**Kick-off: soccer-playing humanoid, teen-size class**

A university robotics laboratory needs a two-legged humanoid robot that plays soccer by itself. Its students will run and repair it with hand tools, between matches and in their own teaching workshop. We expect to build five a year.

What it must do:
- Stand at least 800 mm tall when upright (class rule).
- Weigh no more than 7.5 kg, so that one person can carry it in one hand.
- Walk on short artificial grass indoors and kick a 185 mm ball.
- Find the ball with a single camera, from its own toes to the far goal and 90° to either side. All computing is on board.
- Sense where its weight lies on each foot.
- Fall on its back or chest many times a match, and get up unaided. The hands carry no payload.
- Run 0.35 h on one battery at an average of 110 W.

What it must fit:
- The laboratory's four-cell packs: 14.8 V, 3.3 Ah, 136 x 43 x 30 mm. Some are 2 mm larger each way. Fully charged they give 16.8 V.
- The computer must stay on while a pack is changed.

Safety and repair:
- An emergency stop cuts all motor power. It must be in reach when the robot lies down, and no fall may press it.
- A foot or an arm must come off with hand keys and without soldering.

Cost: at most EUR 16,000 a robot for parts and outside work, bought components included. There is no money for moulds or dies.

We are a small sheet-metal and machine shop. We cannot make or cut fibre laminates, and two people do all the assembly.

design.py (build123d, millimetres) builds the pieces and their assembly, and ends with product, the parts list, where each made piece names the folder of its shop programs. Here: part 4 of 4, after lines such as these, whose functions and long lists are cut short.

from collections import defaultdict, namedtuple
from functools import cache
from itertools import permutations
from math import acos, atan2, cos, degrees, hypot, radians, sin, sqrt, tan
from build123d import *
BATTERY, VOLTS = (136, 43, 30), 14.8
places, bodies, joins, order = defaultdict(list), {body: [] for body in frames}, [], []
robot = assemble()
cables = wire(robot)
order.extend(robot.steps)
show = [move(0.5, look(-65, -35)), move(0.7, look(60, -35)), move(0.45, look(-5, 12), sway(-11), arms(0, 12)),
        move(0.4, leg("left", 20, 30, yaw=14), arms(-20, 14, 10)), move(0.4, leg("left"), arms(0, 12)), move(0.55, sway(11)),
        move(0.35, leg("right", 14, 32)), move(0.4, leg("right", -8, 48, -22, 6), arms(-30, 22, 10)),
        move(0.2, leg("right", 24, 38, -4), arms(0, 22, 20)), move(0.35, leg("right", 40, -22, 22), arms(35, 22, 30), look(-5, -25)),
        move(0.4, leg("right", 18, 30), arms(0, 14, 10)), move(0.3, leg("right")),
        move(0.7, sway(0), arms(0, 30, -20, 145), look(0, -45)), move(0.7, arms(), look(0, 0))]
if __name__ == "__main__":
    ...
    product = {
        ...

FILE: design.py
        # Rails. Pack: 14.8 V (16.8 full), 99 A and 165 A in bursts, by two 12 AWG wires and an XT60 to the power board, which is also its protection.
        #   Servo: 60 A fuse, two switching transistors, then a step-down stage that holds the rail to 14.7 V and passes a lower pack straight on.
        #     Past its 35 A a bypass opens beside it and keeps the rail at 14.1 V, so that only the pack limits the servos' peak current.
        #     Either of the two normally closed stop buttons, in series, turns all of them off. The rail stays off until the start button is pressed after a stop, a short,
        #     a hot pack, or half a second with the pack itself below 12.2 V.
        #   Logic: pack voltage, 3 A fuse, the rocker and a cut-off that opens below 12 V and stays open until a pack of over 14 V is put in;
        #     a two-core lead to the computer and its fan, the eleven-core link to the controller, whose buzzer warns from 14 V down.
        #   Tether: 17 V, 3 A from a bench supply, by a two-core lead; it feeds the logic rail alone, and cannot charge the pack.
        #   5 V, 0.5 A and 3.3 V, 0.3 A from the controller's regulators; 5 V, 0.9 A from the computer's USB for the camera.
        # Each servo holds its motor's driver and encoder, and has its own unbroken four-core lead of supply and RS-485. The leads of
        # a chain are soldered together in the cups of one board plug, which bears 15 A, and 30 A for a minute; each chain has a slow fuse:
        #   hip: yaw, roll, pitch; knee: knee, ankle pitch, ankle roll. 8 and 13 A at the pitch servos' peak, 18.9 A all stalled; fuse 12 A.
        #     A lead of 24 AWG runs on from the ankle roll servo's second socket to the amplifier of the foot's four load cells, with 0.04 A.
        #   arm: shoulder pitch, shoulder roll, elbow. 15.6 A all stalled; fuse 7 A.
        #   neck: pan, tilt. 3.4 A both stalled; 24 AWG for 7 A, fuse 3 A.
        #   A limb's leads are 21 AWG in FEP, for 13 A. The servo maker's 3 A plug feeds one motor alone, with 1.3 A at rated torque;
        #     the controller pulls a servo that draws more than 3 A back to that, after a time that a heating test has yet to set.
        # Buses: right leg, left leg and upper body, each from its transceiver and TVS array on the controller. There are no brakes.
        # The controller reads the pack's and the servo rail's voltage over the link, and the pack's thermistor by a lead of its own.
        # Inertial unit: I2C lead to the controller. Controller and camera: USB leads to the computer. Antennas: coax to its radio.
        # Start and stop buttons: one four-core lead from the power board by way of the right stop button, tied to the back plate. Rocker: a two-core lead.
        "cables": cables,
        "order": order,
        "show": show,
        "spec": {"grams": 5600, "volts": VOLTS, "watts": 110, "run_hours": 0.35},
    }
